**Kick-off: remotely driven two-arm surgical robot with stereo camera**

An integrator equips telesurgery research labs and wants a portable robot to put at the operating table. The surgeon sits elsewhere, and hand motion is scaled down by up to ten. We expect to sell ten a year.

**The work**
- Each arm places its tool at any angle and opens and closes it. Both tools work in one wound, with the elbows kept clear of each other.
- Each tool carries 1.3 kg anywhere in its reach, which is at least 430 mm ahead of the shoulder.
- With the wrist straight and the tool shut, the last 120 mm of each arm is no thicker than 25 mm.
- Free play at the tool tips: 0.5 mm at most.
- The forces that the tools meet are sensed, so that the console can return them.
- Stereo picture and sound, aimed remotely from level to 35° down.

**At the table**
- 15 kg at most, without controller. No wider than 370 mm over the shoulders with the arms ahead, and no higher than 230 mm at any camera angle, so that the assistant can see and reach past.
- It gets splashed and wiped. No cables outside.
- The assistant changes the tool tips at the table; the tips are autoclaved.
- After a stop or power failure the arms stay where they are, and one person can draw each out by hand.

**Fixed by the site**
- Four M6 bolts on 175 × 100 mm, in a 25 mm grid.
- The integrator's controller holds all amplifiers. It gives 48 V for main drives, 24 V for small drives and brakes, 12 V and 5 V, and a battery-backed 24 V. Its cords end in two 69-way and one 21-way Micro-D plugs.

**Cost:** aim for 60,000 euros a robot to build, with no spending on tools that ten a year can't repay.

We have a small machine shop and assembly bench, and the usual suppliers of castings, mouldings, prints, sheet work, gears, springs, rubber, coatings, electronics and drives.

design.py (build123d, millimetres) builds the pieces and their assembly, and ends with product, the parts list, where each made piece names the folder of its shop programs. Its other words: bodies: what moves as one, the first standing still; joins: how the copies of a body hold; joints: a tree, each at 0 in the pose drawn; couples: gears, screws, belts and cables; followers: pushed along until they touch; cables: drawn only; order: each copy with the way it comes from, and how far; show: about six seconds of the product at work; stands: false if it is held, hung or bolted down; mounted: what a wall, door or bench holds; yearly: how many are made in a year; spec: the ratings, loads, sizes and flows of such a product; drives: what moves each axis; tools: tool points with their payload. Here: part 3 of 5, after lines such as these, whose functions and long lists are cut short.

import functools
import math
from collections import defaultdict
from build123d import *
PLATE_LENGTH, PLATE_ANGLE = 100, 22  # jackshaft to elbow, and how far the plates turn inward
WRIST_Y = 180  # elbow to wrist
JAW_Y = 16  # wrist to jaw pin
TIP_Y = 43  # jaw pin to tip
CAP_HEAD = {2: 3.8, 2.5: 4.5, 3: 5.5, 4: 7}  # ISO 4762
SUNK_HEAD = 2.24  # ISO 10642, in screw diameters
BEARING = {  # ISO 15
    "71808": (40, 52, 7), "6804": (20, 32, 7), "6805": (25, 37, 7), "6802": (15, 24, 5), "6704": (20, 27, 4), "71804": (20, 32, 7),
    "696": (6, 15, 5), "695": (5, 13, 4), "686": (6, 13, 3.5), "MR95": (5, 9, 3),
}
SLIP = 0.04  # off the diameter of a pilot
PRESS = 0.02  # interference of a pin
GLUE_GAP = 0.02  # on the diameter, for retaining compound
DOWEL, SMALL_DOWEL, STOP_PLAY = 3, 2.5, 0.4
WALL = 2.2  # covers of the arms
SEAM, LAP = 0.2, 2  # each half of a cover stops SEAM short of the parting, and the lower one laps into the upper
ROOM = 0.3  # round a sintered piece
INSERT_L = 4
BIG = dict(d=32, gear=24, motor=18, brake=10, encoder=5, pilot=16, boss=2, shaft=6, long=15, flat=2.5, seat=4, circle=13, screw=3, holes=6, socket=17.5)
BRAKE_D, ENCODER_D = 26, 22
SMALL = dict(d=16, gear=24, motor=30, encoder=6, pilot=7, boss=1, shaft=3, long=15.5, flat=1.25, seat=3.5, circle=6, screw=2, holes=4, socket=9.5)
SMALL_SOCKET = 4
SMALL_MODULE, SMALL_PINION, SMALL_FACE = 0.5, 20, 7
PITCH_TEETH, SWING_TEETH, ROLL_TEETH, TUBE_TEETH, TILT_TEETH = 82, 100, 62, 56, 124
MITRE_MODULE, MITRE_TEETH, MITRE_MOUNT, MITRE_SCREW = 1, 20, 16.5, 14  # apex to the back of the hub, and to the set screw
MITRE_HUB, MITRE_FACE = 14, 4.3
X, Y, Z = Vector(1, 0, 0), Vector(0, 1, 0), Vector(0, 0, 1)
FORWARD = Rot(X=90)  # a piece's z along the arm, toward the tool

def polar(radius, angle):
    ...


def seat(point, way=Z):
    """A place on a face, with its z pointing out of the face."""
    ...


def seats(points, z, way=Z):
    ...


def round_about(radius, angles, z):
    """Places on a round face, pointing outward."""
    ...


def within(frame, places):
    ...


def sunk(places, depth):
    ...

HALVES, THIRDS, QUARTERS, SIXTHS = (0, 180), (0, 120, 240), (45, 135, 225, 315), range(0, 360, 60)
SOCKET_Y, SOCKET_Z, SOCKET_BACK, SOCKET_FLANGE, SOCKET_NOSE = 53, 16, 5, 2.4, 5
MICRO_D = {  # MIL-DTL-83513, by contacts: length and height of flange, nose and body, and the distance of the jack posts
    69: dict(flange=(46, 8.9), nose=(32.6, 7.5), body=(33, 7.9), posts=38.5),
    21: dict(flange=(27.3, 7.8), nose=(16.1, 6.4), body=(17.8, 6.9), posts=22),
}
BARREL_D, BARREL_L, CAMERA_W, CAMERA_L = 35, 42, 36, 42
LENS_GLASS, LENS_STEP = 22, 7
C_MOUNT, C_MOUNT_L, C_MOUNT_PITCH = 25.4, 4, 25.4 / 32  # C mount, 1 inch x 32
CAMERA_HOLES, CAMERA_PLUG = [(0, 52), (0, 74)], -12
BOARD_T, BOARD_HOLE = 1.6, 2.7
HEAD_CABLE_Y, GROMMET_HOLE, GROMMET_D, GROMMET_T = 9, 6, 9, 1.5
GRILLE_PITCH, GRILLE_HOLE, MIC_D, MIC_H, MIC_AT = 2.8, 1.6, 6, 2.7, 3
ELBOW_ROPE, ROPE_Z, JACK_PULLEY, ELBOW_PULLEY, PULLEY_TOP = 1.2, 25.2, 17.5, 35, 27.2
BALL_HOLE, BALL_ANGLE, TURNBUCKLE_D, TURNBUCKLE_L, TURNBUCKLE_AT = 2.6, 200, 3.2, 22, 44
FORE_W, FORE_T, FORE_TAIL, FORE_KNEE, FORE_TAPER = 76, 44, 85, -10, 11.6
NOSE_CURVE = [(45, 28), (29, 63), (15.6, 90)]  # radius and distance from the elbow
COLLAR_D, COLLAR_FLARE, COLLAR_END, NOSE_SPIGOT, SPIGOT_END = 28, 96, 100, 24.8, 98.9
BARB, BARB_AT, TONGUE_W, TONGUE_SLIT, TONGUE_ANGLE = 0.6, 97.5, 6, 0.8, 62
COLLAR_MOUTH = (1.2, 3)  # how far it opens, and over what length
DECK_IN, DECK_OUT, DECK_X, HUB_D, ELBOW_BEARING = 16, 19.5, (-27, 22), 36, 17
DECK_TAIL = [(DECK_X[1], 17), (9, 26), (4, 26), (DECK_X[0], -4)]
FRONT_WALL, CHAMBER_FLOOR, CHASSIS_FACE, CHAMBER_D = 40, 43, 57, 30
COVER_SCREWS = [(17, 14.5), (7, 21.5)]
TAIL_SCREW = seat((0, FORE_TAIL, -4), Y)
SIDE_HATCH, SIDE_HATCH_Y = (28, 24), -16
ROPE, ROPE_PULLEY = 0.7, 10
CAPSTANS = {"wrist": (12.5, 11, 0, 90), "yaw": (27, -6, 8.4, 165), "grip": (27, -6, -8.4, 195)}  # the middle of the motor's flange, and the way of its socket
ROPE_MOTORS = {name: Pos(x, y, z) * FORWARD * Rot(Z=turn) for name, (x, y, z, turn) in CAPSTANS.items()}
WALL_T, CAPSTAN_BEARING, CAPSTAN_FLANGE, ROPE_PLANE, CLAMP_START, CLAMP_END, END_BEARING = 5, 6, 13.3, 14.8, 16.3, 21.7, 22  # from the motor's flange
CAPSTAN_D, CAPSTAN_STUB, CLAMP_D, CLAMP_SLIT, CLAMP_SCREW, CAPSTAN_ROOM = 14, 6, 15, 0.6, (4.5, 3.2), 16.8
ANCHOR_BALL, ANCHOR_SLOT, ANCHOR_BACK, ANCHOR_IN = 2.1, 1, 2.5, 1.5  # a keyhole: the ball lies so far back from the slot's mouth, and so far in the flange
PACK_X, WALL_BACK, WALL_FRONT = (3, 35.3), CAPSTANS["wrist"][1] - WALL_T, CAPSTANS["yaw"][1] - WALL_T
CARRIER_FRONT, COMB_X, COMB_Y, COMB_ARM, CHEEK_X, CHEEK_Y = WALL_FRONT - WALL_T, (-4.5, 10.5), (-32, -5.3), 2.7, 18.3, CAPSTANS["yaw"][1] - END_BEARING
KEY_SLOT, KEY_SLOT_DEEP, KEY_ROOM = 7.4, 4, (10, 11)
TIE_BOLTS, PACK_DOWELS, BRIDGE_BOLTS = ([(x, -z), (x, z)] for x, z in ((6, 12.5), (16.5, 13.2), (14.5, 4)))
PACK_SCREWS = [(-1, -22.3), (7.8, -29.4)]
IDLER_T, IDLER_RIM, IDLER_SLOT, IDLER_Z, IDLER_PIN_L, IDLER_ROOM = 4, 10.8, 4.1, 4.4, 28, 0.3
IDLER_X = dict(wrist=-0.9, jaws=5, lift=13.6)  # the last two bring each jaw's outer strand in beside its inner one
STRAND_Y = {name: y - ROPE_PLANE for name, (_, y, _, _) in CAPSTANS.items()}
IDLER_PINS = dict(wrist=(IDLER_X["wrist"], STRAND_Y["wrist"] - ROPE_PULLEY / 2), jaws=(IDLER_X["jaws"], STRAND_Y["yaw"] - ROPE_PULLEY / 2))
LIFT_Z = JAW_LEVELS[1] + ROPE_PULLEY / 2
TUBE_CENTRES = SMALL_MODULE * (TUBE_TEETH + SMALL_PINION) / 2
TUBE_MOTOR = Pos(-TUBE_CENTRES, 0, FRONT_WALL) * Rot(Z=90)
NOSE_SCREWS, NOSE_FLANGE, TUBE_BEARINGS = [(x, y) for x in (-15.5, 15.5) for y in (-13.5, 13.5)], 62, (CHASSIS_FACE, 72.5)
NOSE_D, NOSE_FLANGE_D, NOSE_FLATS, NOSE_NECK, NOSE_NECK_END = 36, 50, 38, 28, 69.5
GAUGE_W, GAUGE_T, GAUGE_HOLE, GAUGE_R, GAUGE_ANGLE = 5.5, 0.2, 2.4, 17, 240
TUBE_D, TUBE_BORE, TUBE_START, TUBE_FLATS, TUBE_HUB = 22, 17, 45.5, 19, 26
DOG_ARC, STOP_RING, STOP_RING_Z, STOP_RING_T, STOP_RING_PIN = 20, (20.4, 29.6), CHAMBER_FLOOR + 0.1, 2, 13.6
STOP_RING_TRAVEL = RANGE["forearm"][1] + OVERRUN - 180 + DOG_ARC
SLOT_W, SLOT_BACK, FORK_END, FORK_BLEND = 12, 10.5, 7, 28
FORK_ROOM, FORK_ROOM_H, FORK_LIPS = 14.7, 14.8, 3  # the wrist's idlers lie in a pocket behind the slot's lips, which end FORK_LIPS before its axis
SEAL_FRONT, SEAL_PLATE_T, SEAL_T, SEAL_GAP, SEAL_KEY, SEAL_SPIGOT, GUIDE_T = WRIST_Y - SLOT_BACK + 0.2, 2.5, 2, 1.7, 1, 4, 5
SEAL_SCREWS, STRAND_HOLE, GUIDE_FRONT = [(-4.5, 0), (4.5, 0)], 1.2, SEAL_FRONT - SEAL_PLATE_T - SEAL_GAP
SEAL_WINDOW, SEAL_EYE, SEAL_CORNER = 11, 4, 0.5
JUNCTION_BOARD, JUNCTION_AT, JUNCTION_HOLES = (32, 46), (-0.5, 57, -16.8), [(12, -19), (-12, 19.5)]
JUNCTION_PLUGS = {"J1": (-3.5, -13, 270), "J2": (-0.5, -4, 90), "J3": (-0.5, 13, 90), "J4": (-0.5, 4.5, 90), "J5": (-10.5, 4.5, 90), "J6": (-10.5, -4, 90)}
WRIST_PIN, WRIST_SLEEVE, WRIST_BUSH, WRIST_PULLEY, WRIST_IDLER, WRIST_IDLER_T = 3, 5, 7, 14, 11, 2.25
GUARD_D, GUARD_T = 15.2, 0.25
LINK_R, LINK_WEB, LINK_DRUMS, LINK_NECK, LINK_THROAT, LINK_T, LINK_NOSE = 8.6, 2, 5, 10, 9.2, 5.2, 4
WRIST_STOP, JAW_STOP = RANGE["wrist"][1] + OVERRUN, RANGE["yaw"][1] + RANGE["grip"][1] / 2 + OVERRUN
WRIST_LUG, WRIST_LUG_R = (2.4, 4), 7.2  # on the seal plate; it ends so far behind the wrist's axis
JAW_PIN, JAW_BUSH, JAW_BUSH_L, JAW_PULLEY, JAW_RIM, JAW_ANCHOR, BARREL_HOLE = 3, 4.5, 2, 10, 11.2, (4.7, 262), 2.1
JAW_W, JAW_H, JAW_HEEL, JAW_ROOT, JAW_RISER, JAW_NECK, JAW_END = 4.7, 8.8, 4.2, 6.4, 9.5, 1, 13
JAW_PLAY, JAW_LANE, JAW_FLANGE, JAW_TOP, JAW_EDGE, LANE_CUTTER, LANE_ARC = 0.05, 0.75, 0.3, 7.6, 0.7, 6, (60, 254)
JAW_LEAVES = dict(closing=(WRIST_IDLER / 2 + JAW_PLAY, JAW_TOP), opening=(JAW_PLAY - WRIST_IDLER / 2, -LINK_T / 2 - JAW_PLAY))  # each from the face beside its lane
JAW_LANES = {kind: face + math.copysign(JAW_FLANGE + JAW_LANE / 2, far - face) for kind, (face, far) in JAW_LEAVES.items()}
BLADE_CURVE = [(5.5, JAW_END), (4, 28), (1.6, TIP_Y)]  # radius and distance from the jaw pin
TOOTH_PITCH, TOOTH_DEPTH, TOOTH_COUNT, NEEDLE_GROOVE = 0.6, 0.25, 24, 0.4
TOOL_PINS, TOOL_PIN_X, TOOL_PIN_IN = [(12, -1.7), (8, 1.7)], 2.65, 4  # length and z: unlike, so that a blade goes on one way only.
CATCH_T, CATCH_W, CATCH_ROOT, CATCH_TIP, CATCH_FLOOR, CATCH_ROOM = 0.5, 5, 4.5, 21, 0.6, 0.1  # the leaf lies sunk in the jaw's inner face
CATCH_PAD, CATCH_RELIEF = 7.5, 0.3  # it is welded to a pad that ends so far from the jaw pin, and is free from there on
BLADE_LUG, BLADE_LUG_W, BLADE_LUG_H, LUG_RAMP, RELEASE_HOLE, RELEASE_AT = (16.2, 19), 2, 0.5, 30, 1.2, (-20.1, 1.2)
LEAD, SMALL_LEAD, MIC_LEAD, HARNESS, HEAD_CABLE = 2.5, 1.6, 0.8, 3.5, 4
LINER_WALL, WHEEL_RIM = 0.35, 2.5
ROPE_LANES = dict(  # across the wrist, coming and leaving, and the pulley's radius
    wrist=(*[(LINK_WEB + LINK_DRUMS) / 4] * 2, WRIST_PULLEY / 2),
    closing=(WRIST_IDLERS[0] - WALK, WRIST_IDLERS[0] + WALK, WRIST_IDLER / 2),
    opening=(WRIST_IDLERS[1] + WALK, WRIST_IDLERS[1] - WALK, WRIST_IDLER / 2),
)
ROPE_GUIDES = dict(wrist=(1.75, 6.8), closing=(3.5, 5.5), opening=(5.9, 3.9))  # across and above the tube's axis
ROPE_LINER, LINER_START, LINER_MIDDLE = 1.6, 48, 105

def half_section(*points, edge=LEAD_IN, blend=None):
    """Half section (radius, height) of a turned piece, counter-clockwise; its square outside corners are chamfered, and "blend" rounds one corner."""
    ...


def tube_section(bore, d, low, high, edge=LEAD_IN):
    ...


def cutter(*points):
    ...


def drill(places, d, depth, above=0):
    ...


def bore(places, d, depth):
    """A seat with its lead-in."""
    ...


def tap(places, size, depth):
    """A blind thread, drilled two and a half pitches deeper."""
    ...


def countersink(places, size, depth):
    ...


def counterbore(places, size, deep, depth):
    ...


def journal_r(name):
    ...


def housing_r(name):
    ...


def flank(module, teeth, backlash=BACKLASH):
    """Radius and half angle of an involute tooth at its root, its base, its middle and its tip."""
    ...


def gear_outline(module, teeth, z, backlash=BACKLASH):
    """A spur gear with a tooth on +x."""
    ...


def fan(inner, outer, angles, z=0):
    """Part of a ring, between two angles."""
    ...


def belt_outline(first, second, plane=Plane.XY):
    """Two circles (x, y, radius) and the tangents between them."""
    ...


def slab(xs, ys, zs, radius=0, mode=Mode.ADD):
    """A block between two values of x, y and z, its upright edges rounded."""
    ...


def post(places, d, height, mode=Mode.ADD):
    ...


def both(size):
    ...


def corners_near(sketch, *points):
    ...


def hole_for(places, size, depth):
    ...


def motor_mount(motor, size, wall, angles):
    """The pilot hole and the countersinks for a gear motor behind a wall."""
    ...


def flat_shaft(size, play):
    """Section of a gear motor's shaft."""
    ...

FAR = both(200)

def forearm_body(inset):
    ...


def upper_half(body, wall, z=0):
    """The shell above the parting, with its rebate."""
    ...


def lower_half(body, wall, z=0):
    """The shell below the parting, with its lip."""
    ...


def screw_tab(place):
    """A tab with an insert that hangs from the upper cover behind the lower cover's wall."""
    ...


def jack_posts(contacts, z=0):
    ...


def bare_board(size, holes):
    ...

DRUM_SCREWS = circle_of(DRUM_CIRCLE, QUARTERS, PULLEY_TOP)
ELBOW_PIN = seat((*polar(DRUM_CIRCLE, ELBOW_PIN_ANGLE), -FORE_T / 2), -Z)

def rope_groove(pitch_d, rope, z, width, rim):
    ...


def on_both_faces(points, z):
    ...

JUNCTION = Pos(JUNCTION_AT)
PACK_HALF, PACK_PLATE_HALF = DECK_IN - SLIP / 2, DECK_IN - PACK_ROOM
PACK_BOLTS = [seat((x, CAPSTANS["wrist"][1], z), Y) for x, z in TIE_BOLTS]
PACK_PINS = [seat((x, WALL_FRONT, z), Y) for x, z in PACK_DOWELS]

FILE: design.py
BRIDGE_SCREWS = [seat((x, CHEEK_Y - WALL_T, z), -Y) for x, z in BRIDGE_BOLTS]
LIFT_PINS = [seat((IDLER_X["lift"], CHEEK_Y, z), -Y) for z in both(LIFT_Z)]
IDLER_FLOORS = {name: x + (-1 if name == "lift" else 1) * (IDLER_RIM / 2 + IDLER_ROOM) for name, x in IDLER_X.items()}  # of their slots
SIDE_HATCH_SCREW = seat((FORE_W / 2, (WALL_FRONT + CARRIER_FRONT) / 2, 0), X)
CLAMP_BOLT = seat((*CLAMP_SCREW, (CLAMP_START + CLAMP_END) / 2), Y)
GAUGE_AT, GAUGE_MIDDLE = polar(GAUGE_R, GAUGE_ANGLE), (NOSE_FLANGE + NOSE_NECK_END) / 2
HARNESS_PLUG = Vector(JUNCTION_AT) + Vector(*JUNCTION_PLUGS["J1"][:2], BOARD_T + 2)
HARNESS_RUN = [Vector(0, 0, 12), Vector(-7, 16.5, 12), HARNESS_PLUG - 9.5 * Y, HARNESS_PLUG - 3 * Y]  # up the elbow's axis, and in a free loop down to the board
HARNESS_SLOPE = (HARNESS_RUN[2] - HARNESS_RUN[1]).normalized()
SADDLE = Location(Plane(HARNESS_RUN[1] + HARNESS_SLOPE * 21, x_dir=Z.cross(HARNESS_SLOPE), z_dir=HARNESS_SLOPE))
SADDLE_T, STRAP_W, STRAP_T = 1.5, 2.5, 1


def make_forearm_chassis():
    """Two decks on the elbow bearings, joined by the wall that carries the roll motor and the nose housing"""
    left, right = DECK_X
    wall = CHAMBER_FLOOR - FRONT_WALL
    with BuildPart() as chassis:
        with BuildSketch() as plan:
            Polygon((left, -CHASSIS_FACE), (right, -CHASSIS_FACE), *DECK_TAIL, align=None)
            Circle(HUB_D / 2)
            fillet(plan.vertices().filter_by(lambda corner: math.hypot(corner.X, corner.Y) < HUB_D / 2 + 0.1), 6.5)
        extrude(amount=DECK_OUT, both=True)
        Cylinder(HUB_D / 2, FORE_T)
        slab(FAR, (-FRONT_WALL, HUB_D), both(DECK_IN), mode=Mode.SUBTRACT)
        with BuildSketch(Plane.XZ.offset(FRONT_WALL)):  # two corners give way to the nose
            for side in (-1, 1):
                Polygon((left, side * 9), (left + 8, side * DECK_OUT), (left, side * DECK_OUT), align=None)
        extrude(amount=CHASSIS_FACE - FRONT_WALL, dir=-Y, mode=Mode.SUBTRACT)
        bore(on_both_faces([(0, 0)], FORE_T / 2), 2 * housing_r("6802"), BEARING["6802"][2])
        drill([seat((0, 0, FORE_T))], BEARING["6802"][1] - 3, 2 * FORE_T)
        drill(sunk(DRUM_SCREWS, PULLEY_TOP - FORE_T / 2), 2.5, FORE_T / 2 - DECK_IN)
        drill([ELBOW_PIN], DOWEL - PRESS, FORE_T / 2 - DECK_IN)
        drill(on_both_faces(COVER_SCREWS, DECK_OUT), 2.5, DECK_OUT - DECK_IN)
        countersink(on_both_faces(PACK_SCREWS, DECK_OUT), 2.5, DECK_OUT - DECK_IN)
        bore([FORWARD * seat((0, 0, CHASSIS_FACE))], CHAMBER_D, CHASSIS_FACE - CHAMBER_FLOOR)
        with BuildSketch(Plane.XZ.offset(CHAMBER_FLOOR)):
            with Locations((-TUBE_CENTRES, 0)):
                SlotOverall(18.5, 12, rotation=90)
        extrude(amount=CHASSIS_FACE - CHAMBER_FLOOR, mode=Mode.SUBTRACT)
        drill([FORWARD * seat((0, 0, CHAMBER_FLOOR))], TUBE_BORE + 0.4, wall)  # the ropes pass without touching
        drill([FORWARD * seat((STOP_RING_PIN, 0, CHAMBER_FLOOR))], SMALL_DOWEL - PRESS, wall)
        drill([FORWARD * seat((*GAUGE_AT, CHASSIS_FACE))], GAUGE_HOLE, CHASSIS_FACE - FRONT_WALL)
        motor_mount(FORWARD * TUBE_MOTOR, SMALL, wall, HALVES)
        tap(within(FORWARD, seats(NOSE_SCREWS, CHASSIS_FACE)), 2.5, 7)
    return chassis.part


def capstan_seat(name, front):
    """The seat of a capstan's first bearing, whose mouth lies "front" from the motor's flange."""
    mouth = ROPE_MOTORS[name] * seat((0, 0, front))
    bore([mouth], 2 * housing_r("695"), BEARING["695"][2])
    drill([mouth], BEARING["695"][1] - 2, front - WALL_T)


def end_seat(name, relief):
    """The seat of the bearing on a capstan's far end."""
    mouth, (_, outside, width) = ROPE_MOTORS[name] * seat((0, 0, END_BEARING), -Z), BEARING["695"]
    bore([mouth], 2 * housing_r("695"), width)
    drill([mouth], outside - 2, width + relief)


def make_motor_wall():
    """Carries the two jaw motors, and between them the wrist's capstan, whose clamp a key reaches along the slot"""
    wrist, seat_end = ROPE_MOTORS["wrist"], CAPSTAN_BEARING + BEARING["695"][2]
    x, y, _ = wrist.position
    with BuildPart() as wall:
        slab(PACK_X, (WALL_FRONT, WALL_BACK), both(PACK_PLATE_HALF))
        slab((DECK_X[1] - 1, FORE_W), (WALL_FRONT + WALL_T, WALL_BACK), FAR, mode=Mode.SUBTRACT)
        for name in ("yaw", "grip"):
            drill([ROPE_MOTORS[name]], SMALL["d"] + 0.5, SMALL["gear"])
            motor_mount(ROPE_MOTORS[name], SMALL, WALL_T, HALVES)
        with BuildSketch(Plane.XZ.offset(-WALL_FRONT)):
            with Locations((x, 0)):
                Circle(CAPSTAN_ROOM / 2)
                Rectangle(x, CAPSTAN_ROOM, align=(Align.MAX, Align.CENTER))
                RectangleRounded(*KEY_ROOM, 3.2, align=(Align.MIN, Align.CENTER))
        extrude(amount=y - seat_end - WALL_FRONT, dir=Y, mode=Mode.SUBTRACT)
        slab((x, FORE_W), (WALL_FRONT, WALL_FRONT + KEY_SLOT_DEEP), both(KEY_SLOT / 2), mode=Mode.SUBTRACT)
        capstan_seat("wrist", seat_end)
        hole_for(sunk(PACK_BOLTS, WALL_T), 3, WALL_BACK - WALL_FRONT)
        drill(sunk(PACK_PINS, -4.5), DOWEL + PRESS, 4.5)
    return wall.part


def make_wrist_motor_plate():
    """Lies on the back of the motor wall; the capstan in its bearing centres it before the two bolts are tightened"""
    with BuildPart() as plate:
        slab((PACK_X[0], CHEEK_X), (WALL_BACK, WALL_BACK + WALL_T), both(PACK_PLATE_HALF))
        motor_mount(ROPE_MOTORS["wrist"], SMALL, WALL_T, HALVES)
        hole_for(PACK_BOLTS, 3, WALL_T)
    return plate.part


def make_bearing_carrier():
    """Lies on the motor wall, with a bearing for each capstan. Each idler lies in a slot that is open to the side, with room for a strand's ball to pass"""
    (left, right), (front, back) = COMB_X, COMB_Y
    with BuildPart() as carrier:
        with BuildSketch(Plane.XY.offset(-PACK_HALF)) as plan:
            Polygon(
                (left, front), (right, front), (right, CHEEK_Y), (CHEEK_X, CHEEK_Y), (CHEEK_X, CARRIER_FRONT), (PACK_X[1], CARRIER_FRONT), (PACK_X[1], WALL_FRONT),
                (COMB_ARM, WALL_FRONT), (COMB_ARM, back), (left, back), align=None,
            )
        extrude(amount=2 * PACK_HALF)
        slab((IDLER_FLOORS["lift"], FORE_W), [STRAND_Y["yaw"] + y for y in both(IDLER_SLOT / 2)], FAR, mode=Mode.SUBTRACT)
        for z in both(IDLER_Z):
            slab((left, IDLER_FLOORS["wrist"]), FAR, (z - IDLER_SLOT / 2, z + IDLER_SLOT / 2), mode=Mode.SUBTRACT)
            ends = (front - IDLER_SLOT, z, IDLER_SLOT / 2), (CARRIER_FRONT - IDLER_SLOT / 2, z, IDLER_SLOT / 2)
            extrude(belt_outline(*ends, Plane.YZ.offset(left)), IDLER_FLOORS["jaws"] - left, dir=X, mode=Mode.SUBTRACT)
        for name in ("yaw", "grip"):
            capstan_seat(name, 2 * WALL_T)
        end_seat("wrist", 0.3)
        bore(seats(IDLER_PINS.values(), PACK_HALF), DOWEL - PRESS, IDLER_PIN_L + 0.5)
        bore(LIFT_PINS, DOWEL - PRESS, 14.5)
        drill(PACK_PINS, DOWEL - PRESS, 4.5)
        tap(sunk(PACK_BOLTS, CAPSTANS["wrist"][1] - WALL_FRONT), 3, 9)
        drill(sunk(BRIDGE_SCREWS, WALL_T), 3, STRAND_Y["yaw"] - CHEEK_Y)
        tap(on_both_faces(PACK_SCREWS, PACK_HALF), 2.5, 5.2)
        tap(sunk([SIDE_HATCH_SCREW], FORE_W / 2 - PACK_X[1]), 2.5, 4)
    return carrier.part


def make_capstan_bridge():
    """Carries the far ends of the two jaw capstans, so that the ropes don't pull on the gear motors' shafts"""
    with BuildPart() as bridge:
        slab((COMB_X[1] + ROOM, PACK_X[1]), (CHEEK_Y - WALL_T, CHEEK_Y), both(PACK_PLATE_HALF))
        for name in ("yaw", "grip"):
            end_seat(name, WALL_T - BEARING["695"][2])
        drill(sunk(LIFT_PINS, -WALL_T), DOWEL + PRESS, WALL_T)
        hole_for(BRIDGE_SCREWS, 3, WALL_T)
    return bridge.part


def keyhole_slot(side, face):
    """The ends of the slot through which a strand leaves its ball for the barrel: on the capstan (side 1) or the clamp drum (-1), whose flange ends at "face"."""
    barrel = side * (ROPE_PULLEY - ROPE) / 2
    return Vector(barrel, -ANCHOR_BACK, face - side * ANCHOR_IN), Vector(barrel, 0, face + side * ANCHOR_SLOT / 2)

def keyhole(side, face):
    """Open from outside, so that a strand is laid in with its ball already swaged on."""
    ball, mouth = keyhole_slot(side, face)
    extrude(belt_outline(*[(end.Y, end.Z, ANCHOR_SLOT / 2) for end in (ball, mouth)], Plane.YZ.offset(ball.X)), CLAMP_D, dir=side * X, mode=Mode.SUBTRACT)
    drill([seat(ball, side * X)], ANCHOR_BALL, (ANCHOR_BALL - ROPE) / 2, CLAMP_D)


def make_capstan():
    """The half of a split capstan that sits on the motor's flat, between two bearings; it winds one end of a rope, and carries the clamp drum on its knurled stub"""
    rim, barrel, stub, (d, _, width) = CAPSTAN_D / 2, (ROPE_PULLEY - ROPE) / 2, (CAPSTAN_STUB - GLUE_GAP) / 2, BEARING["695"]
    sleeve, shoulder, step, end = (d - GLUE_GAP) / 2, CAPSTAN_BEARING + width, END_BEARING - 0.1, END_BEARING + width
    with BuildPart() as capstan:
        revolve(half_section(
            (0, SMALL["seat"]), (sleeve, SMALL["seat"]), (sleeve, shoulder), (sleeve + 0.8, shoulder), (sleeve + 0.8, shoulder + 0.3), (rim, shoulder + 0.3), (rim, CAPSTAN_FLANGE),
            (barrel, CAPSTAN_FLANGE), (barrel, ROPE_PLANE), (stub, ROPE_PLANE), (stub, step), (sleeve, step), (sleeve, end), (0, end), edge=0.2,
        ), Axis.Z)
        extrude(flat_shaft(SMALL, 0), end, mode=Mode.SUBTRACT)
        drill([seat((0, 0, end))], SMALL["shaft"] + 0.1, end - SMALL["long"])
        keyhole(1, CAPSTAN_FLANGE)
    return capstan.part


def make_clamp_drum():
    """The other half, for the rope's other end. A key in its screw holds it while the motor winds the rope to 110 N, and then draws it into the knurl with 1.4 kN"""
    rim, barrel, stub = CLAMP_D / 2, (ROPE_PULLEY - ROPE) / 2, CAPSTAN_STUB / 2
    ear = CLAMP_SCREW[1]
    with BuildPart() as drum:
        revolve(half_section((stub, ROPE_PLANE), (barrel, ROPE_PLANE), (barrel, CLAMP_START), (rim, CLAMP_START), (rim, CLAMP_END), (stub, CLAMP_END), edge=0.2), Axis.Z)
        slab((0, CLAMP_D), both(CLAMP_SLIT / 2), FAR, mode=Mode.SUBTRACT)
        counterbore(sunk([CLAMP_BOLT], ear - rim), 2, rim - ear, rim)
        drill(sunk([CLAMP_BOLT], ear), 2, rim)
        keyhole(-1, CLAMP_START)
    return drum.part


def pulley(pitch_d, rim_d, width, groove, pin):
    with BuildPart() as wheel:
        revolve(tube_section(0, rim_d, -width / 2, width / 2, 0), Axis.Z)
        rope_groove(pitch_d, ROPE, 0, groove, rim_d / 2)
        bore([seat((0, 0, width / 2))], pin + 0.03, width)
    return wheel.part


def make_idler():
    """Its groove is wide enough for the strand to follow the capstan's turns."""
    return pulley(ROPE_PULLEY, IDLER_RIM, IDLER_T, 4 * ROPE, DOWEL)


def make_jaw_idler():
    """Two lie side by side in one slot."""
    return pulley(ROPE_PULLEY, IDLER_RIM, IDLER_T / 2, 2 * ROPE, DOWEL)


def make_nose_housing():
    """Holds the tube's two bearings and that of its pinion. The front one takes the pull of the ropes, and the neck carries the strain gauges"""
    rear, front = TUBE_BEARINGS
    rear_r, front_r, rear_end, end = housing_r("6704"), housing_r("71804"), rear + BEARING["6704"][2], front + BEARING["71804"][2]
    spigot, start, pinion = (CHAMBER_D - SLIP) / 2, CHASSIS_FACE - 1.5, seat((-TUBE_CENTRES, 0, CHASSIS_FACE), -Z)
    with BuildPart() as housing:
        revolve(half_section(
            (rear_r, start), (spigot, start), (spigot, CHASSIS_FACE), (NOSE_FLANGE_D / 2, CHASSIS_FACE), (NOSE_FLANGE_D / 2, NOSE_FLANGE), (NOSE_D / 2, NOSE_FLANGE), (NOSE_D / 2, end),
            (front_r, end), (front_r, front), (front_r - 1.5, front), (front_r - 1.5, front - 0.5), (rear_r - 1, front - 0.5), (rear_r - 1, rear_end), (rear_r, rear_end),
        ), Axis.Z)
        revolve(tube_section(NOSE_NECK, NOSE_FLANGE_D, NOSE_FLANGE, NOSE_NECK_END, 0), Axis.Z, mode=Mode.SUBTRACT)
        slab(FAR, both(NOSE_FLATS / 2), FAR, mode=Mode.INTERSECT)
        drill([pinion], 2 * housing_r("MR95"), BEARING["MR95"][2], CHASSIS_FACE - start)
        drill([pinion], BEARING["MR95"][1] - 1.5, NOSE_FLANGE - CHASSIS_FACE)
        hole_for(seats(NOSE_SCREWS, NOSE_FLANGE), 2.5, NOSE_FLANGE - CHASSIS_FACE)
        drill([seat((*GAUGE_AT, NOSE_FLANGE))], GAUGE_HOLE, NOSE_FLANGE - CHASSIS_FACE)
    return housing.part


def make_tube_pinion():
    """Its sleeve runs in a bearing of the nose housing, so that the motor's shaft carries little but torque"""
    start, end = TUBE_START - FRONT_WALL, CHASSIS_FACE + BEARING["MR95"][2] - FRONT_WALL
    with BuildPart() as gear:
        extrude(gear_outline(SMALL_MODULE, SMALL_PINION, start), SMALL_FACE, dir=Z)
        revolve(tube_section(0, BEARING["MR95"][0] - GLUE_GAP, start + 1, end), Axis.Z)
        extrude(flat_shaft(SMALL, 0), end, mode=Mode.SUBTRACT)
    return gear.part


def make_stop_ring():
    """The tube's dog takes it along by the tab until its notch meets a pin, which lets the forearm roll a little over a whole turn"""
    (bore_d, outside), notch = STOP_RING, STOP_RING_TRAVEL + math.degrees(math.asin(SMALL_DOWEL / 2 / STOP_RING_PIN))
    with BuildPart() as ring:
        with BuildSketch(Plane.XY.offset(STOP_RING_Z)):
            Circle(outside / 2)
            Circle(bore_d / 2, mode=Mode.SUBTRACT)
            add(fan(TUBE_BORE / 2 + 0.2, bore_d / 2 + 1, (180 - DOG_ARC / 2, 180 + DOG_ARC / 2)))
            add(fan(STOP_RING_PIN - SMALL_DOWEL / 2 - 0.2, outside, both(notch)), mode=Mode.SUBTRACT)
        extrude(amount=STOP_RING_T)
    return ring.part


def tube_end(play):
    """Section of the forearm tube's rear end, whose two flats drive it."""
    with BuildSketch() as section:
        Circle((BEARING["6704"][0] - play) / 2)
        Rectangle(TUBE_D, TUBE_FLATS - play, mode=Mode.INTERSECT)
    return section.sketch


def make_tube_wheel():
    """Broached for the tube's two flats, and bedded on them in retaining compound"""
    end = TUBE_BEARINGS[0]
    with BuildPart() as wheel:
        extrude(gear_outline(SMALL_MODULE, TUBE_TEETH, TUBE_START), SMALL_FACE, dir=Z)
        revolve(half_section((0, TUBE_START), (TUBE_HUB / 2, TUBE_START), (TUBE_HUB / 2, end - 0.5), (TUBE_D / 2, end - 0.5), (TUBE_D / 2, end), (0, end), edge=0), Axis.Z)
        extrude(tube_end(0), end, mode=Mode.SUBTRACT)
        bore([seat((0, 0, end))], BEARING["6704"][0], 1)
    return wheel.part


def make_forearm_tube():
    """Rolls in the nose housing."""
    journal, shoulder, end = journal_r("71804"), TUBE_BEARINGS[1] + BEARING["71804"][2], WRIST_Y + FORK_END
    slot, step, slip, bend = WRIST_Y - SLOT_BACK, TUBE_BEARINGS[0], (BEARING["6704"][0] - SLIP) / 2, (TUBE_D / 2, WRIST_Y - 1)
    dog, flat = STOP_RING_Z + 0.2, (TUBE_FLATS - SLIP) / 2
    with BuildPart() as tube:
        revolve(half_section(
            (TUBE_BORE / 2, dog), (slip, dog), (slip, step), (journal, step), (journal, shoulder), (TUBE_D / 2, shoulder),
            bend, (FORK_ROOM / 2 + 1, end), (0, end), (0, SEAL_FRONT), (TUBE_BORE / 2, SEAL_FRONT), blend=(bend, FORK_BLEND),
        ), Axis.Z)
        extrude(fan(TUBE_BORE / 4, TUBE_D, (DOG_ARC / 2, 360 - DOG_ARC / 2), dog), TUBE_START - dog, dir=Z, mode=Mode.SUBTRACT)
        for side in (-1, 1):
            slab(FAR, (side * flat, side * TUBE_D), (dog, step - 0.5), mode=Mode.SUBTRACT)
        slab(both(SLOT_W / 2), FAR, (slot, end), mode=Mode.SUBTRACT)
        slab(both(FORK_ROOM / 2), both(FORK_ROOM_H / 2), (SEAL_FRONT, end), 2.1, Mode.SUBTRACT)
        slab(both(FORK_ROOM / 2), FAR, (WRIST_Y - FORK_LIPS, end), mode=Mode.SUBTRACT)
        drill([seat((TUBE_D / 2, 0, WRIST_Y), X)], WRIST_PIN - PRESS, TUBE_D)
    return tube.part


def strand_rise(kind):
    """The angle at which a strand rises from the rope guide to its pulley in the wrist."""
    back, height = WRIST_Y - GUIDE_FRONT, ROPE_GUIDES[kind][1]
    return math.degrees(math.asin(ROPE_LANES[kind][2] / math.hypot(back, height)) - math.atan2(height, back))


def strand_holes(z, face):
    """Places on a face of the gland, in line with the six strands where they pass the height z."""
    on, places = z - GUIDE_FRONT, []
    for kind, (across, height) in ROPE_GUIDES.items():
        across += (ROPE_LANES[kind][0] - across) * on / (WRIST_Y - GUIDE_FRONT)
        height += on * math.tan(math.radians(strand_rise(kind)))
        places += seats([(-across, height), (across, -height)], face)
    return places


def make_seal_plate():
    """The front of the gland, glued into the closed bore against the cheeks. Its key lies between them, and its lug stops the wrist"""
    (wide, high), back = WRIST_LUG, SEAL_FRONT - SEAL_PLATE_T
    with BuildPart() as plate:
        revolve(tube_section(0, TUBE_BORE - SLIP, back, SEAL_FRONT, 0.2), Axis.Z)
        slab(both((FORK_ROOM - SLIP) / 2), both(high / 2), (SEAL_FRONT, SEAL_FRONT + SEAL_KEY))
        slab(both(wide / 2), both(high / 2), (SEAL_FRONT, WRIST_Y - WRIST_LUG_R))
        drill(strand_holes(SEAL_FRONT - SEAL_PLATE_T / 2, SEAL_FRONT), STRAND_HOLE, SEAL_PLATE_T)
        drill(seats(SEAL_SCREWS, back, -Z), 2, SEAL_PLATE_T + SEAL_KEY)
    return plate.part


def make_rope_seal():
    """Drawn as it is cut: a ring with an eye for each screw. Squeezed by 15% between plate and guide, it swells into its window, against the bore, and round the screws and the six strands, which it wipes"""
    middle = GUIDE_FRONT + SEAL_GAP / 2
    front = middle + SEAL_T / 2
    with BuildPart() as seal:
        with BuildSketch(Plane.XY.offset(front)) as ring:
            Circle(TUBE_BORE / 2)
            Circle(SEAL_WINDOW / 2, mode=Mode.SUBTRACT)
            with Locations(*SEAL_SCREWS):
                Circle(SEAL_EYE / 2)
            fillet(ring.face().inner_wires()[0].vertices(), SEAL_CORNER)
        extrude(amount=-SEAL_T)
        drill(seats(SEAL_SCREWS, front), 2, SEAL_T)
        drill(strand_holes(middle, front), ROPE - 0.1, SEAL_T)
    return seal.part


def make_rope_guide():
    """The back of the gland; its spigot sets the squeeze. The six liners are glued in it, so that the strands pass the seal in line however the tube rolls"""
    rim, back = (TUBE_BORE - SLIP) / 2, GUIDE_FRONT - GUIDE_T
    with BuildPart() as guide:
        revolve(half_section((0, back), (rim, back), (rim, GUIDE_FRONT), (SEAL_SPIGOT / 2, GUIDE_FRONT), (SEAL_SPIGOT / 2, GUIDE_FRONT + SEAL_GAP), (0, GUIDE_FRONT + SEAL_GAP), edge=0.2), Axis.Z)
        drill(strand_holes(GUIDE_FRONT, GUIDE_FRONT), ROPE_LINER + 0.05, GUIDE_T)
        hole_for(seats(SEAL_SCREWS, GUIDE_FRONT), 2, GUIDE_T)
    return guide.part


def side_panel(play, mode):
    """The opening in the inner side of the forearm, with its rebate."""
    for depth, lap in ((WALL, 0), (WALL / 2, LAP)):
        with BuildSketch(Plane.YZ.offset(FORE_W / 2)) as outline:
            with Locations((SIDE_HATCH_Y, 0)):
                RectangleRounded(*(size + 2 * (lap - play) for size in SIDE_HATCH), 3 + lap - play)
        extrude(outline.sketch, depth, dir=-X, mode=mode)


def make_forearm_hatch():
    """Opens the way to the three rope clamps"""
    with BuildPart() as hatch:
        side_panel(ROOM, Mode.ADD)
        post(sunk([SIDE_HATCH_SCREW], FORE_W / 2 - PACK_X[1]), 7, WALL)
        countersink([SIDE_HATCH_SCREW], 2.5, FORE_W / 2 - PACK_X[1])
    return hatch.part


def forearm_cover(side):
    """What both halves have: the hole for the elbow hub, the pads under the screws, half of the side opening, and half of the nose spigot with two barbed tongues."""
    way, (rim, nose), root = side * Z, NOSE_CURVE[-1], NOSE_SPIGOT / 2
    side_panel(0, Mode.SUBTRACT)
    drill([seat((0, 0, side * FORE_T / 2), way)], HUB_D + 2 * ROOM, WALL)
    post(seats(COVER_SCREWS, side * DECK_OUT, way), 7, WALL)
    countersink(seats(COVER_SCREWS, side * FORE_T / 2, way), 2.5, FORE_T / 2 - DECK_OUT)
    with BuildPart(mode=Mode.PRIVATE) as barb:
        add(FORWARD * cutter((root, BARB_AT - BARB), (root + BARB, BARB_AT), (root + BARB, BARB_AT + 0.5), (root, SPIGOT_END)))
        slab(both(TONGUE_W / 2), FAR, (0, COLLAR_D), mode=Mode.INTERSECT)
    with BuildPart() as spigot:
        add(FORWARD * cutter((rim - 0.5, nose - 2), (rim - 0.5, nose), (root, nose), (root, SPIGOT_END)))
        slab(FAR, FAR, (side * (LAP + 2 * SEAM), side * FORE_T), mode=Mode.INTERSECT)
        with Locations(*[Rot(Y=angle + 90 * (1 - side)) for angle in both(TONGUE_ANGLE)]):
            add(barb.part)
            with Locations(*[(x, -nose, root) for x in both((TONGUE_W + TONGUE_SLIT) / 2)]):
                Box(TONGUE_SLIT, COLLAR_END - nose, TONGUE_W, align=(Align.CENTER, Align.MAX, Align.CENTER), mode=Mode.SUBTRACT)
    add(spigot.part)
    drill([FORWARD * seat((0, 0, SPIGOT_END))], TUBE_D + 1.1, SPIGOT_END - nose + 3)


def make_upper_forearm_cover():
    with BuildPart() as cover:
        upper_half(forearm_body, WALL)
        forearm_cover(1)
        screw_tab(TAIL_SCREW)
    return cover.part


def make_lower_forearm_cover():
    with BuildPart() as cover:
        lower_half(forearm_body, WALL)
        forearm_cover(-1)
        countersink([TAIL_SCREW], 2.5, WALL + 0.5)
        post(within(JUNCTION, seats(JUNCTION_HOLES, 0, -Z)), 7, FORE_T / 2 + JUNCTION_AT[2] - 1)
        drill(within(JUNCTION, seats(JUNCTION_HOLES, 0)), 3.5, INSERT_L)
        foot = (SADDLE * Pos(Y=-6.5)).position  # of the saddle to which the harness is tied
        post([seat(foot, -Z)], 4.5, FORE_T / 2 + foot.Z - 1)
        with Locations(SADDLE * Pos(Y=-HARNESS / 2)):
            Box(HARNESS, 5.5, STRAP_W + 3.5, align=(Align.CENTER, Align.MAX, Align.CENTER))
            with Locations((0, -SADDLE_T)):
                Box(2 * HARNESS, STRAP_T + 1, STRAP_W + 1, align=(Align.CENTER, Align.MAX, Align.CENTER), mode=Mode.SUBTRACT)
    return cover.part


def make_nose_collar():
    """Flares into the covers. It snaps over their four barbs and holds them together, and pulls off by hand."""
    (rim, start), grip, lip, end = NOSE_CURVE[-1], NOSE_SPIGOT / 2 + 0.1, TUBE_D / 2 + 0.8, SPIGOT_END + SEAM
    recess = grip + BARB + 0.05
    with BuildPart() as collar:
        with BuildSketch(Plane.XZ) as section:
            with BuildLine():
                Polyline(
                    (COLLAR_D / 2, COLLAR_FLARE), (COLLAR_D / 2, COLLAR_END), (lip, COLLAR_END), (lip, end), (recess, end), (recess, BARB_AT + 0.1), (grip, BARB_AT + 0.05 - BARB),
                    (grip, start + COLLAR_MOUTH[1]), (grip + COLLAR_MOUTH[0], start), (rim, start),
                )
                TangentArc((COLLAR_D / 2, COLLAR_FLARE), (rim, start), tangent=(0, -1))
            make_face()
            fillet(corners_near(section, (COLLAR_D / 2, COLLAR_END)), 0.8)
        revolve(axis=Axis.Z)
    return collar.part


def make_junction_board():
    return bare_board(JUNCTION_BOARD, JUNCTION_HOLES)


# ---------------------------------------------------------------- wrist and tool
def make_wrist_sleeve():
    """Link, washers and idlers are threaded on it, and go into the slot as one"""
    with BuildPart() as sleeve:
        revolve(tube_section(WRIST_PIN + 0.03, WRIST_SLEEVE - 0.02, *both(FORK_ROOM / 2 - 0.03), 0.1), Axis.Z)
    return sleeve.part


def make_wrist_idler():
    """A jaw rope takes a whole turn round it, and so stays on however the wrist bends; the groove leaves the turn room to walk."""
    return pulley(WRIST_IDLER, WRIST_IDLER + 1.2, WRIST_IDLER_T, WRIST_IDLER_T - 0.5, WRIST_SLEEVE)


def make_guard_washer():
    """Keeps the wrist rope on the link's drum."""
    return make_sleeve(WRIST_SLEEVE + 0.2, GUARD_D, 0, GUARD_T)


def make_wrist_link():
    """A web with a rope drum on each side, and a tongue for the jaws. The web's shoulders meet the seal plate's lug, and the tongue's flanks the jaws' heels."""
    lean = JAW_STOP - math.degrees(math.atan2(JAW_HEEL, JAW_W) + math.acos(LINK_NOSE / math.hypot(JAW_W, JAW_HEEL)))
    x, y = polar(LINK_NOSE, lean)
    flank = [(x, y - JAW_Y), (x - (JAW_Y - LINK_THROAT - y) * math.tan(math.radians(lean)), -LINK_THROAT)]
    with BuildPart() as link:
        with BuildSketch(Plane.YZ):
            Circle(LINK_R)
            Rectangle(LINK_NECK, LINK_NECK, align=(Align.MAX, Align.CENTER))
            add(fan(1, 2 * LINK_R, both(WRIST_STOP)), mode=Mode.SUBTRACT)
            for turn in both(WRIST_STOP):
                Rectangle(2 * LINK_R, WRIST_LUG[1], rotation=turn, align=(Align.MIN, Align.CENTER), mode=Mode.SUBTRACT)
        extrude(amount=LINK_WEB / 2, both=True)
        Cylinder((WRIST_PULLEY - ROPE) / 2, LINK_DRUMS, rotation=(0, 90, 0))
        with BuildSketch():
            with Locations((0, -JAW_Y)):
                Circle(LINK_NOSE)
            Polygon(*flank, *[(-x, y) for x, y in reversed(flank)], align=None)
        extrude(amount=LINK_T / 2, both=True)
        bore([seat((LINK_DRUMS / 2, 0, 0), X)], WRIST_BUSH - PRESS, LINK_DRUMS)
        drill([seat((LINK_DRUMS / 2, ROPE - WRIST_PULLEY / 2, 0), X)], BARREL_HOLE, LINK_DRUMS)  # holds the barrels that are swaged on the two wrist strands
        bore([seat((0, -JAW_Y, LINK_T / 2))], JAW_PIN - PRESS, LINK_T)
    return link.part


def tool_pins(y):
    return [(length, seat((TOOL_PIN_X, y, z), -Y)) for length, z in TOOL_PINS]


def lane_path():
    """The way of the cutter that grooves the outer leaf, and stops short of its neck."""
    radius, (first, last) = (JAW_PULLEY - ROPE + LANE_CUTTER) / 2, LANE_ARC
    return Edge.make_three_point_arc(*(polar(radius, angle) for angle in (first, (first + last) / 2, last)))


def make_jaw_hub():
    """A stump for the blade, and two grooved leaves that straddle the link's tongue, each level with the strand that leaves the wrist. The other hub is the same, turned over."""
    half, outer, inner = JAW_H / 2, JAW_LEAVES["closing"], JAW_LEAVES["opening"]
    with BuildPart() as hub:
        slab((JAW_PLAY, JAW_W), (-JAW_END, -JAW_ROOT), both(half))
        slab((JAW_PLAY, JAW_W), (-JAW_ROOT, -JAW_HEEL), (inner[1], LINK_T / 2))
        slab((JAW_PLAY, JAW_W), (-JAW_ROOT, 0), (-half, inner[1]))
        post([seat((0, 0, inner[0]))], JAW_RIM, inner[1] - inner[0])
        with BuildSketch(Plane.XY.offset(half)) as plan:
            Circle(JAW_RIM / 2)
            with Locations((JAW_NECK, 0)):
                Rectangle(JAW_W - JAW_NECK, JAW_RISER, align=(Align.MIN, Align.MAX))
            fillet(corners_near(plan, (JAW_NECK, -JAW_RIM / 2), (JAW_W, -JAW_RIM / 4)), 0.8)
        extrude(amount=JAW_TOP - half)
        chamfer(hub.faces().sort_by(Axis.Z)[-1].edges(), JAW_EDGE)
        slab(FAR, (-JAW_ROOT, JAW_RIM), (half, outer[0]), mode=Mode.SUBTRACT)
        rope_groove(JAW_PULLEY, ROPE, JAW_LANES["opening"], JAW_LANE, JAW_RIM / 2)
        with BuildSketch(Plane.XY.offset(JAW_LANES["closing"])):
            SlotArc(lane_path(), LANE_CUTTER)
        extrude(amount=JAW_LANE / 2, both=True, mode=Mode.SUBTRACT)
        drill([seat((0, 0, JAW_TOP))], JAW_BUSH - PRESS, 2 * JAW_TOP)
        for face in (seat((*polar(*JAW_ANCHOR), JAW_TOP)), seat((*polar(*JAW_ANCHOR), inner[0]), -Z)):  # open at the rim: a strand is laid in with its barrel on
            drill([face], BARREL_HOLE, JAW_TOP - outer[0])
        slab((0, CATCH_FLOOR), (-JAW_END, -JAW_HEEL), both(CATCH_W / 2 + CATCH_ROOM), mode=Mode.SUBTRACT)
        slab((0, CATCH_FLOOR + CATCH_RELIEF), (-JAW_END, -CATCH_PAD), both(CATCH_W / 2 + 2 * CATCH_RELIEF), mode=Mode.SUBTRACT)
        drill([mouth for _, mouth in tool_pins(-JAW_END)], SMALL_DOWEL - PRESS, TOOL_PIN_IN + 0.5)
    return hub.part


def make_tool_catch():
    """A flat spring leaf, welded by its root to the hub; the blade's lug snaps into its window. It has no lip, and the other jaw blocks it when they close"""
    with BuildPart() as catch:
        with BuildSketch(Plane.YZ.offset(CATCH_FLOOR)):
            with Locations((-CATCH_ROOT, 0)):
                RectangleRounded(CATCH_TIP - CATCH_ROOT, CATCH_W, 1, align=(Align.MAX, Align.CENTER))
            with Locations((-BLADE_LUG[1] - JAW_PLAY, 0)):
                Rectangle(BLADE_LUG[1] - BLADE_LUG[0] + ROOM, BLADE_LUG_W + 2 * SEAM, align=(Align.MIN, Align.CENTER), mode=Mode.SUBTRACT)
        extrude(amount=-CATCH_T)
    return catch.part


def blade_blank():
    with BuildPart() as blank:
        with BuildSketch() as section:
            with BuildLine():
                curve = [(r, -y) for r, y in BLADE_CURVE]
                ThreePointArc(*curve)
                Polyline(curve[-1], (0, -TIP_Y), (0, -JAW_END), curve[0])
            make_face()
            fillet(corners_near(section, curve[-1]), 1.2)
        revolve(axis=Axis.Y)
    return blank.part


TEETH_Y = [(count + 1) * TOOTH_PITCH - TIP_Y for count in range(TOOTH_COUNT)]


def vee(plane, depth):
    """The section of a groove of 90 degrees in the blade's face."""
    with BuildSketch(plane) as section:
        Polygon((depth, 0), (-0.02, depth + 0.02), (-0.02, -depth - 0.02), align=None)
    return section.sketch


def make_blade():
    """One jaw of the needle holder, with cross teeth and a groove that seats a curved needle. It slides on two pins until its lug snaps into the catch; a pin pushed through its flank frees it."""
    face, floor, (toe, back) = 0.02, CATCH_FLOOR + JAW_PLAY, BLADE_LUG
    crest = floor - BLADE_LUG_H
    with BuildPart() as blade:
        add(blade_blank())
        slab((face, JAW_W), FAR, both(JAW_H / 2), mode=Mode.INTERSECT)
        with BuildSketch(Plane.YZ.offset(floor)):
            RectangleRounded(2 * (CATCH_TIP + ROOM), CATCH_W + 2 * ROOM, 0.8)
        extrude(amount=-floor, mode=Mode.SUBTRACT)
        with BuildSketch():
            Polygon((floor, -back), (floor, -toe), (crest, -toe - BLADE_LUG_H / math.tan(math.radians(LUG_RAMP))), (crest, -back), align=None)
        extrude(amount=BLADE_LUG_W / 2, both=True)
        drill([seat((floor, *RELEASE_AT), -X)], RELEASE_HOLE, JAW_W)
        extrude([vee(Plane((face, y, 0)), TOOTH_DEPTH).face() for y in TEETH_Y], JAW_H, both=True, mode=Mode.SUBTRACT)
        extrude(vee(Plane.XZ.shift_origin((face, 0, 0)).offset(-TEETH_Y[-1]), NEEDLE_GROOVE), TIP_Y, dir=-Y, mode=Mode.SUBTRACT)
        for length, mouth in tool_pins(-JAW_END):
            bore([mouth * Rot(X=180)], SMALL_DOWEL + 0.03, length - TOOL_PIN_IN + 0.5)
    return blade.part


# ---------------------------------------------------------------- bought parts
def hex_socket(top, flats, depth):
    with BuildSketch(Plane.XY.offset(top)) as key:
        RegularPolygon(flats / 2, 6, major_radius=False)
    extrude(key.sketch, -depth, mode=Mode.SUBTRACT)


def shank(size, length):
    return (0.4 * size, -length), (size / 2, 0.1 * size - length)


def make_sunk_screw(size, length):  # ISO 10642
    head = SUNK_HEAD * size / 2
    with BuildPart() as screw:
        add(cutter(*shank(size, length), (size / 2, size / 2 - head), (head, 0)))
        hex_socket(0, 0.62 * size, 0.44 * size)
    return screw.part


def make_cap_screw(size, length):  # ISO 4762
    head = CAP_HEAD[size] / 2
    with BuildPart() as screw:
        add(cutter(*shank(size, length), (size / 2, 0), (head, 0), (head, 0.9 * size), (head - 0.1 * size, size)))
        hex_socket(size, 0.8 * size, 0.55 * size)
    return screw.part


def make_set_screw(size, length):  # ISO 4026
    with BuildPart() as screw:
        add(cutter(*shank(size, length), (size / 2, 0)))
        hex_socket(0, size / 2, 0.47 * size)
    return screw.part


def make_pan_screw(size, length, head, height):  # ISO 7045
    with BuildPart() as screw:
        add(cutter(*shank(size, length), (size / 2, 0), (head / 2, 0), (head / 2, 0.45 * height), (0.3 * head, height)))
        with Locations((0, 0, height)):
            for turn in (0, 90):
                Box(0.5 * head, 0.5, height, rotation=(0, 0, turn), mode=Mode.SUBTRACT)
    return screw.part


def make_dowel(d, length):  # ISO 8734
    return cutter((0.4 * d, 0), (d / 2, 0.1 * d), (d / 2, length - 0.1 * d), (0.4 * d, length))


def make_sleeve(bore_d, d, low, high):
    with BuildPart() as sleeve:
        revolve(tube_section(bore_d, d, low, high, 0), Axis.Z)
    return sleeve.part


def make_liner(hole, low, high):
    """A length of nylon tube, glued into its hole, that keeps the cables off the metal"""
    return make_sleeve(hole - 2 * LINER_WALL, hole - SLIP, low, high)


def make_grommet():
    hole, flange, bore_r = GROMMET_HOLE / 2, GROMMET_D / 2, HEAD_CABLE / 2
    side = [(hole, 0), (flange, 0), (flange, GROMMET_T), (bore_r, GROMMET_T)]
    with BuildPart() as grommet:
        revolve(half_section(*[(r, -GROMMET_T - z) for r, z in reversed(side)], *side), Axis.Z)
    return grommet.part


def make_cable_tie():
    """Drawn round the harness and its saddle."""
    with BuildPart() as tie:
        with BuildSketch():
            for more, mode in ((STRAP_T, Mode.ADD), (0, Mode.SUBTRACT)):
                with Locations((0, -SADDLE_T / 2)):
                    RectangleRounded(HARNESS + 2 * more, HARNESS + SADDLE_T + 2 * more, more + 0.05, mode=mode)
        extrude(amount=STRAP_W / 2, both=True)
        with Locations((HARNESS / 2, -SADDLE_T / 2)):
            Box(3.6, 5, 4.7, align=(Align.MIN, Align.CENTER, Align.CENTER))
    return tie.part


def make_inner_ring(name):
    d, outside, width = BEARING[name]
    return make_sleeve(d, d + 0.32 * (outside - d), 0, width)


def make_outer_ring(name):
    """With its balls and shields."""
    d, outside, width = BEARING[name]
    shield, lip = d / 2 + 0.16 * (outside - d) + 0.05, outside / 2 - 0.16 * (outside - d)
    with BuildPart() as ring:
        revolve(half_section((shield, 0.3), (lip, 0.3), (lip, 0), (outside / 2, 0), (outside / 2, width), (lip, width), (lip, width - 0.3), (shield, width - 0.3), edge=0), Axis.Z)
    return ring.part


def gearhead_holes(size):
    return [polar(size["circle"], 360 * k / size["holes"]) for k in range(size["holes"])]


def make_gearhead(size):
    with BuildPart() as gearhead:
        add(cutter((size["d"] / 2, -size["gear"]), (size["d"] / 2, 0), ((size["pilot"] - SLIP) / 2, 0), ((size["pilot"] - SLIP) / 2, size["boss"])))
        drill([seat((0, 0, size["boss"]))], size["shaft"] + 0.03, size["boss"] + size["gear"] / 3)
        drill(seats(gearhead_holes(size), 0), size["screw"], 2 * size["screw"] + 1)
    return gearhead.part


def make_motor_shaft(size):
    with BuildPart() as shaft:
        post([seat((0, 0, -size["gear"] / 3))], size["shaft"] - GLUE_GAP, size["gear"] / 3 + size["seat"])
        extrude(flat_shaft(size, GLUE_GAP), size["long"])
    return shaft.part


def make_motor(size):
    back = -size["gear"] - size["motor"]
    return cutter((size["d"] / 2 - 0.5, back), (size["d"] / 2, back + 0.5), (size["d"] / 2, -size["gear"]))


def make_brake():
    """With the socket for motor, brake and encoder."""
    front = -BIG["gear"] - BIG["motor"]
    with BuildPart() as brake:
        post([seat((0, 0, front), -Z)], BRAKE_D, BIG["brake"])
        slab((0, BIG["socket"] + 1.5), both(3.5), (front - BIG["brake"], front))
    return brake.part


def make_large_encoder():
    front = -BIG["gear"] - BIG["motor"] - BIG["brake"]
    return cutter((ENCODER_D / 2, front - BIG["encoder"]), (ENCODER_D / 2, front))


def make_small_encoder(size):
    """With the socket for motor and encoder."""
    back = -size["gear"] - size["motor"] - size["encoder"]
    with BuildPart() as encoder:
        post([seat((0, 0, back))], size["d"], size["encoder"])
        slab((0, size["socket"] + 1.2), both(2), (back, back + SMALL_SOCKET))
    return encoder.part


def make_mitre_gear():
    """Its apex is the origin, its hub lies toward -z, and a tooth and the set screw are on +x."""
    cone, slant = MITRE_MODULE * MITRE_TEETH / math.sqrt(2), math.sqrt(0.5)
    count = MITRE_TEETH / slant  # teeth of the spur gear on the back cone
    rows = flank(MITRE_MODULE, count)
    root, tip, inner = rows[0][0] - cone, rows[-1][0] - cone, 1 - MITRE_FACE / cone

    def on_back_cone(height, scale=1):
        return scale * (cone + height) * slant, scale * (height - cone) * slant

    def gap(scale):
        side = [(r - cone, (180 / count - half + 0.12) / slant) for r, half in rows]
        side += [(tip + 0.3, side[-1][1] + 0.8)]
        corners = [(height, 180 / MITRE_TEETH + way * half) for way in (1, -1) for height, half in side[::way]]
        middle = Vector(*polar(slant, 180 / MITRE_TEETH), -slant)
        rays = [Vector(*polar(on_back_cone(height)[0], turn), on_back_cone(height)[1]) for height, turn in corners]
        return Face(Wire.make_polygon([ray * (scale * cone / ray.dot(middle)) for ray in rays]))

    with BuildPart() as gear:
        heel, toe, bore_r = on_back_cone(root - 0.8), on_back_cone(root - 0.5, inner), BIG["shaft"] / 2
        revolve(half_section(
            (bore_r, -MITRE_MOUNT), (MITRE_HUB / 2, -MITRE_MOUNT), (MITRE_HUB / 2, heel[1]), heel, on_back_cone(tip), on_back_cone(tip, inner), toe, (bore_r, toe[1]), edge=0,
        ), Axis.Z)
        space = Solid.make_loft([gap(scale).outer_wire() for scale in (inner - 0.1, 1.1)], ruled=True)
        with PolarLocations(0, MITRE_TEETH):
            add(space, mode=Mode.SUBTRACT)
        drill(round_about(MITRE_HUB / 2, [0], -MITRE_SCREW), 3, MITRE_HUB / 2)
    return gear.part

def make_elbow_rope():
    """The turnbuckle that tensions it stays in the straight over the elbow's whole range."""
    with BuildPart() as rope:
        way = belt_outline((0, 0, JACK_PULLEY / 2), (0, -PLATE_LENGTH, ELBOW_PULLEY / 2), Plane.XY.offset(ROPE_Z)).wire()
        with BuildSketch(Plane(way @ 0, z_dir=way % 0)):
            Circle(ELBOW_ROPE / 2)
        sweep(path=way)
        ends = way.edges().filter_by(GeomType.LINE).sort_by(Axis.X)[-1].vertices().sort_by(Axis.Y)
        along = (ends[0].center() - ends[1].center()).normalized()
        with Locations(seat(ends[1].center() + along * TURNBUCKLE_AT, along)):
            Cylinder(TURNBUCKLE_D / 2, TURNBUCKLE_L)
    return rope.part


def make_camera_body():
    with BuildPart() as body:
        with BuildSketch(Plane.XZ.offset(-BARREL_L)):
            RectangleRounded(CAMERA_W, CAMERA_W, 2)
        extrude(amount=-CAMERA_L)
        slab(both(4), (BARREL_L, BARREL_L + CAMERA_L + 2), (CAMERA_PLUG - 2.5, CAMERA_PLUG + 2.5))
        drill(seats(CAMERA_HOLES, -CAMERA_W / 2, -Z), 3, 6)
        drill([seat((0, BARREL_L, 0), -Y)], C_MOUNT, C_MOUNT_L + 1)
    return body.part


def make_lens_barrel():
    r, glass = BARREL_D / 2, LENS_GLASS / 2
    with BuildPart() as barrel:
        section = half_section(
            (0, -BARREL_L - C_MOUNT_L), (C_MOUNT / 2, -BARREL_L - C_MOUNT_L), (C_MOUNT / 2, -BARREL_L), (r, -BARREL_L), (r, -1.5), (r - 1.5, -1.5), (r - 1.5, -3.5),
            (r - 4, -4.5), (r - 4, -5.5), (glass - 0.5, -LENS_STEP), (glass, -LENS_STEP - 0.5), (glass, -LENS_STEP - 2), (0, -LENS_STEP - 2),
        )
        revolve(FORWARD * section, Axis.Y)
    return barrel.part


def make_lens_glass():
    with BuildPart() as glass:
        with BuildSketch():
            with BuildLine():
                r = LENS_GLASS / 2
                Polyline((r, LENS_STEP + 0.5), (r, LENS_STEP + 2), (0, LENS_STEP + 2), (0, LENS_STEP - 2.5))
                TangentArc((0, LENS_STEP - 2.5), (r, LENS_STEP + 0.5), tangent=(1, 0))
            make_face()
        revolve(axis=Axis.Y)
    return glass.part


def make_microphone():
    return cutter((MIC_D / 2, -MIC_H), (MIC_D / 2, 0))


def make_socket(contacts):
    size = MICRO_D[contacts]
    (length, height), slant = size["nose"], math.tan(math.radians(10))
    with BuildPart() as socket:
        slab(*(both(side / 2) for side in size["body"]), (-SOCKET_BACK, 0), 1.7)
        slab(*(both(side / 2) for side in size["flange"]), (0, SOCKET_FLANGE), 1)
        with BuildSketch(Plane.XY.offset(SOCKET_FLANGE)) as shell:  # its D keys the plug
            Polygon((length / 2, height / 2), (-length / 2, height / 2), (slant * height - length / 2, -height / 2), (length / 2 - slant * height, -height / 2), align=None)
            fillet(shell.vertices(), 1.8)
            offset(amount=-0.6, mode=Mode.SUBTRACT)
        extrude(amount=SOCKET_NOSE)
        hole_for(jack_posts(contacts, SOCKET_FLANGE), 2, SOCKET_FLANGE)
    return socket.part
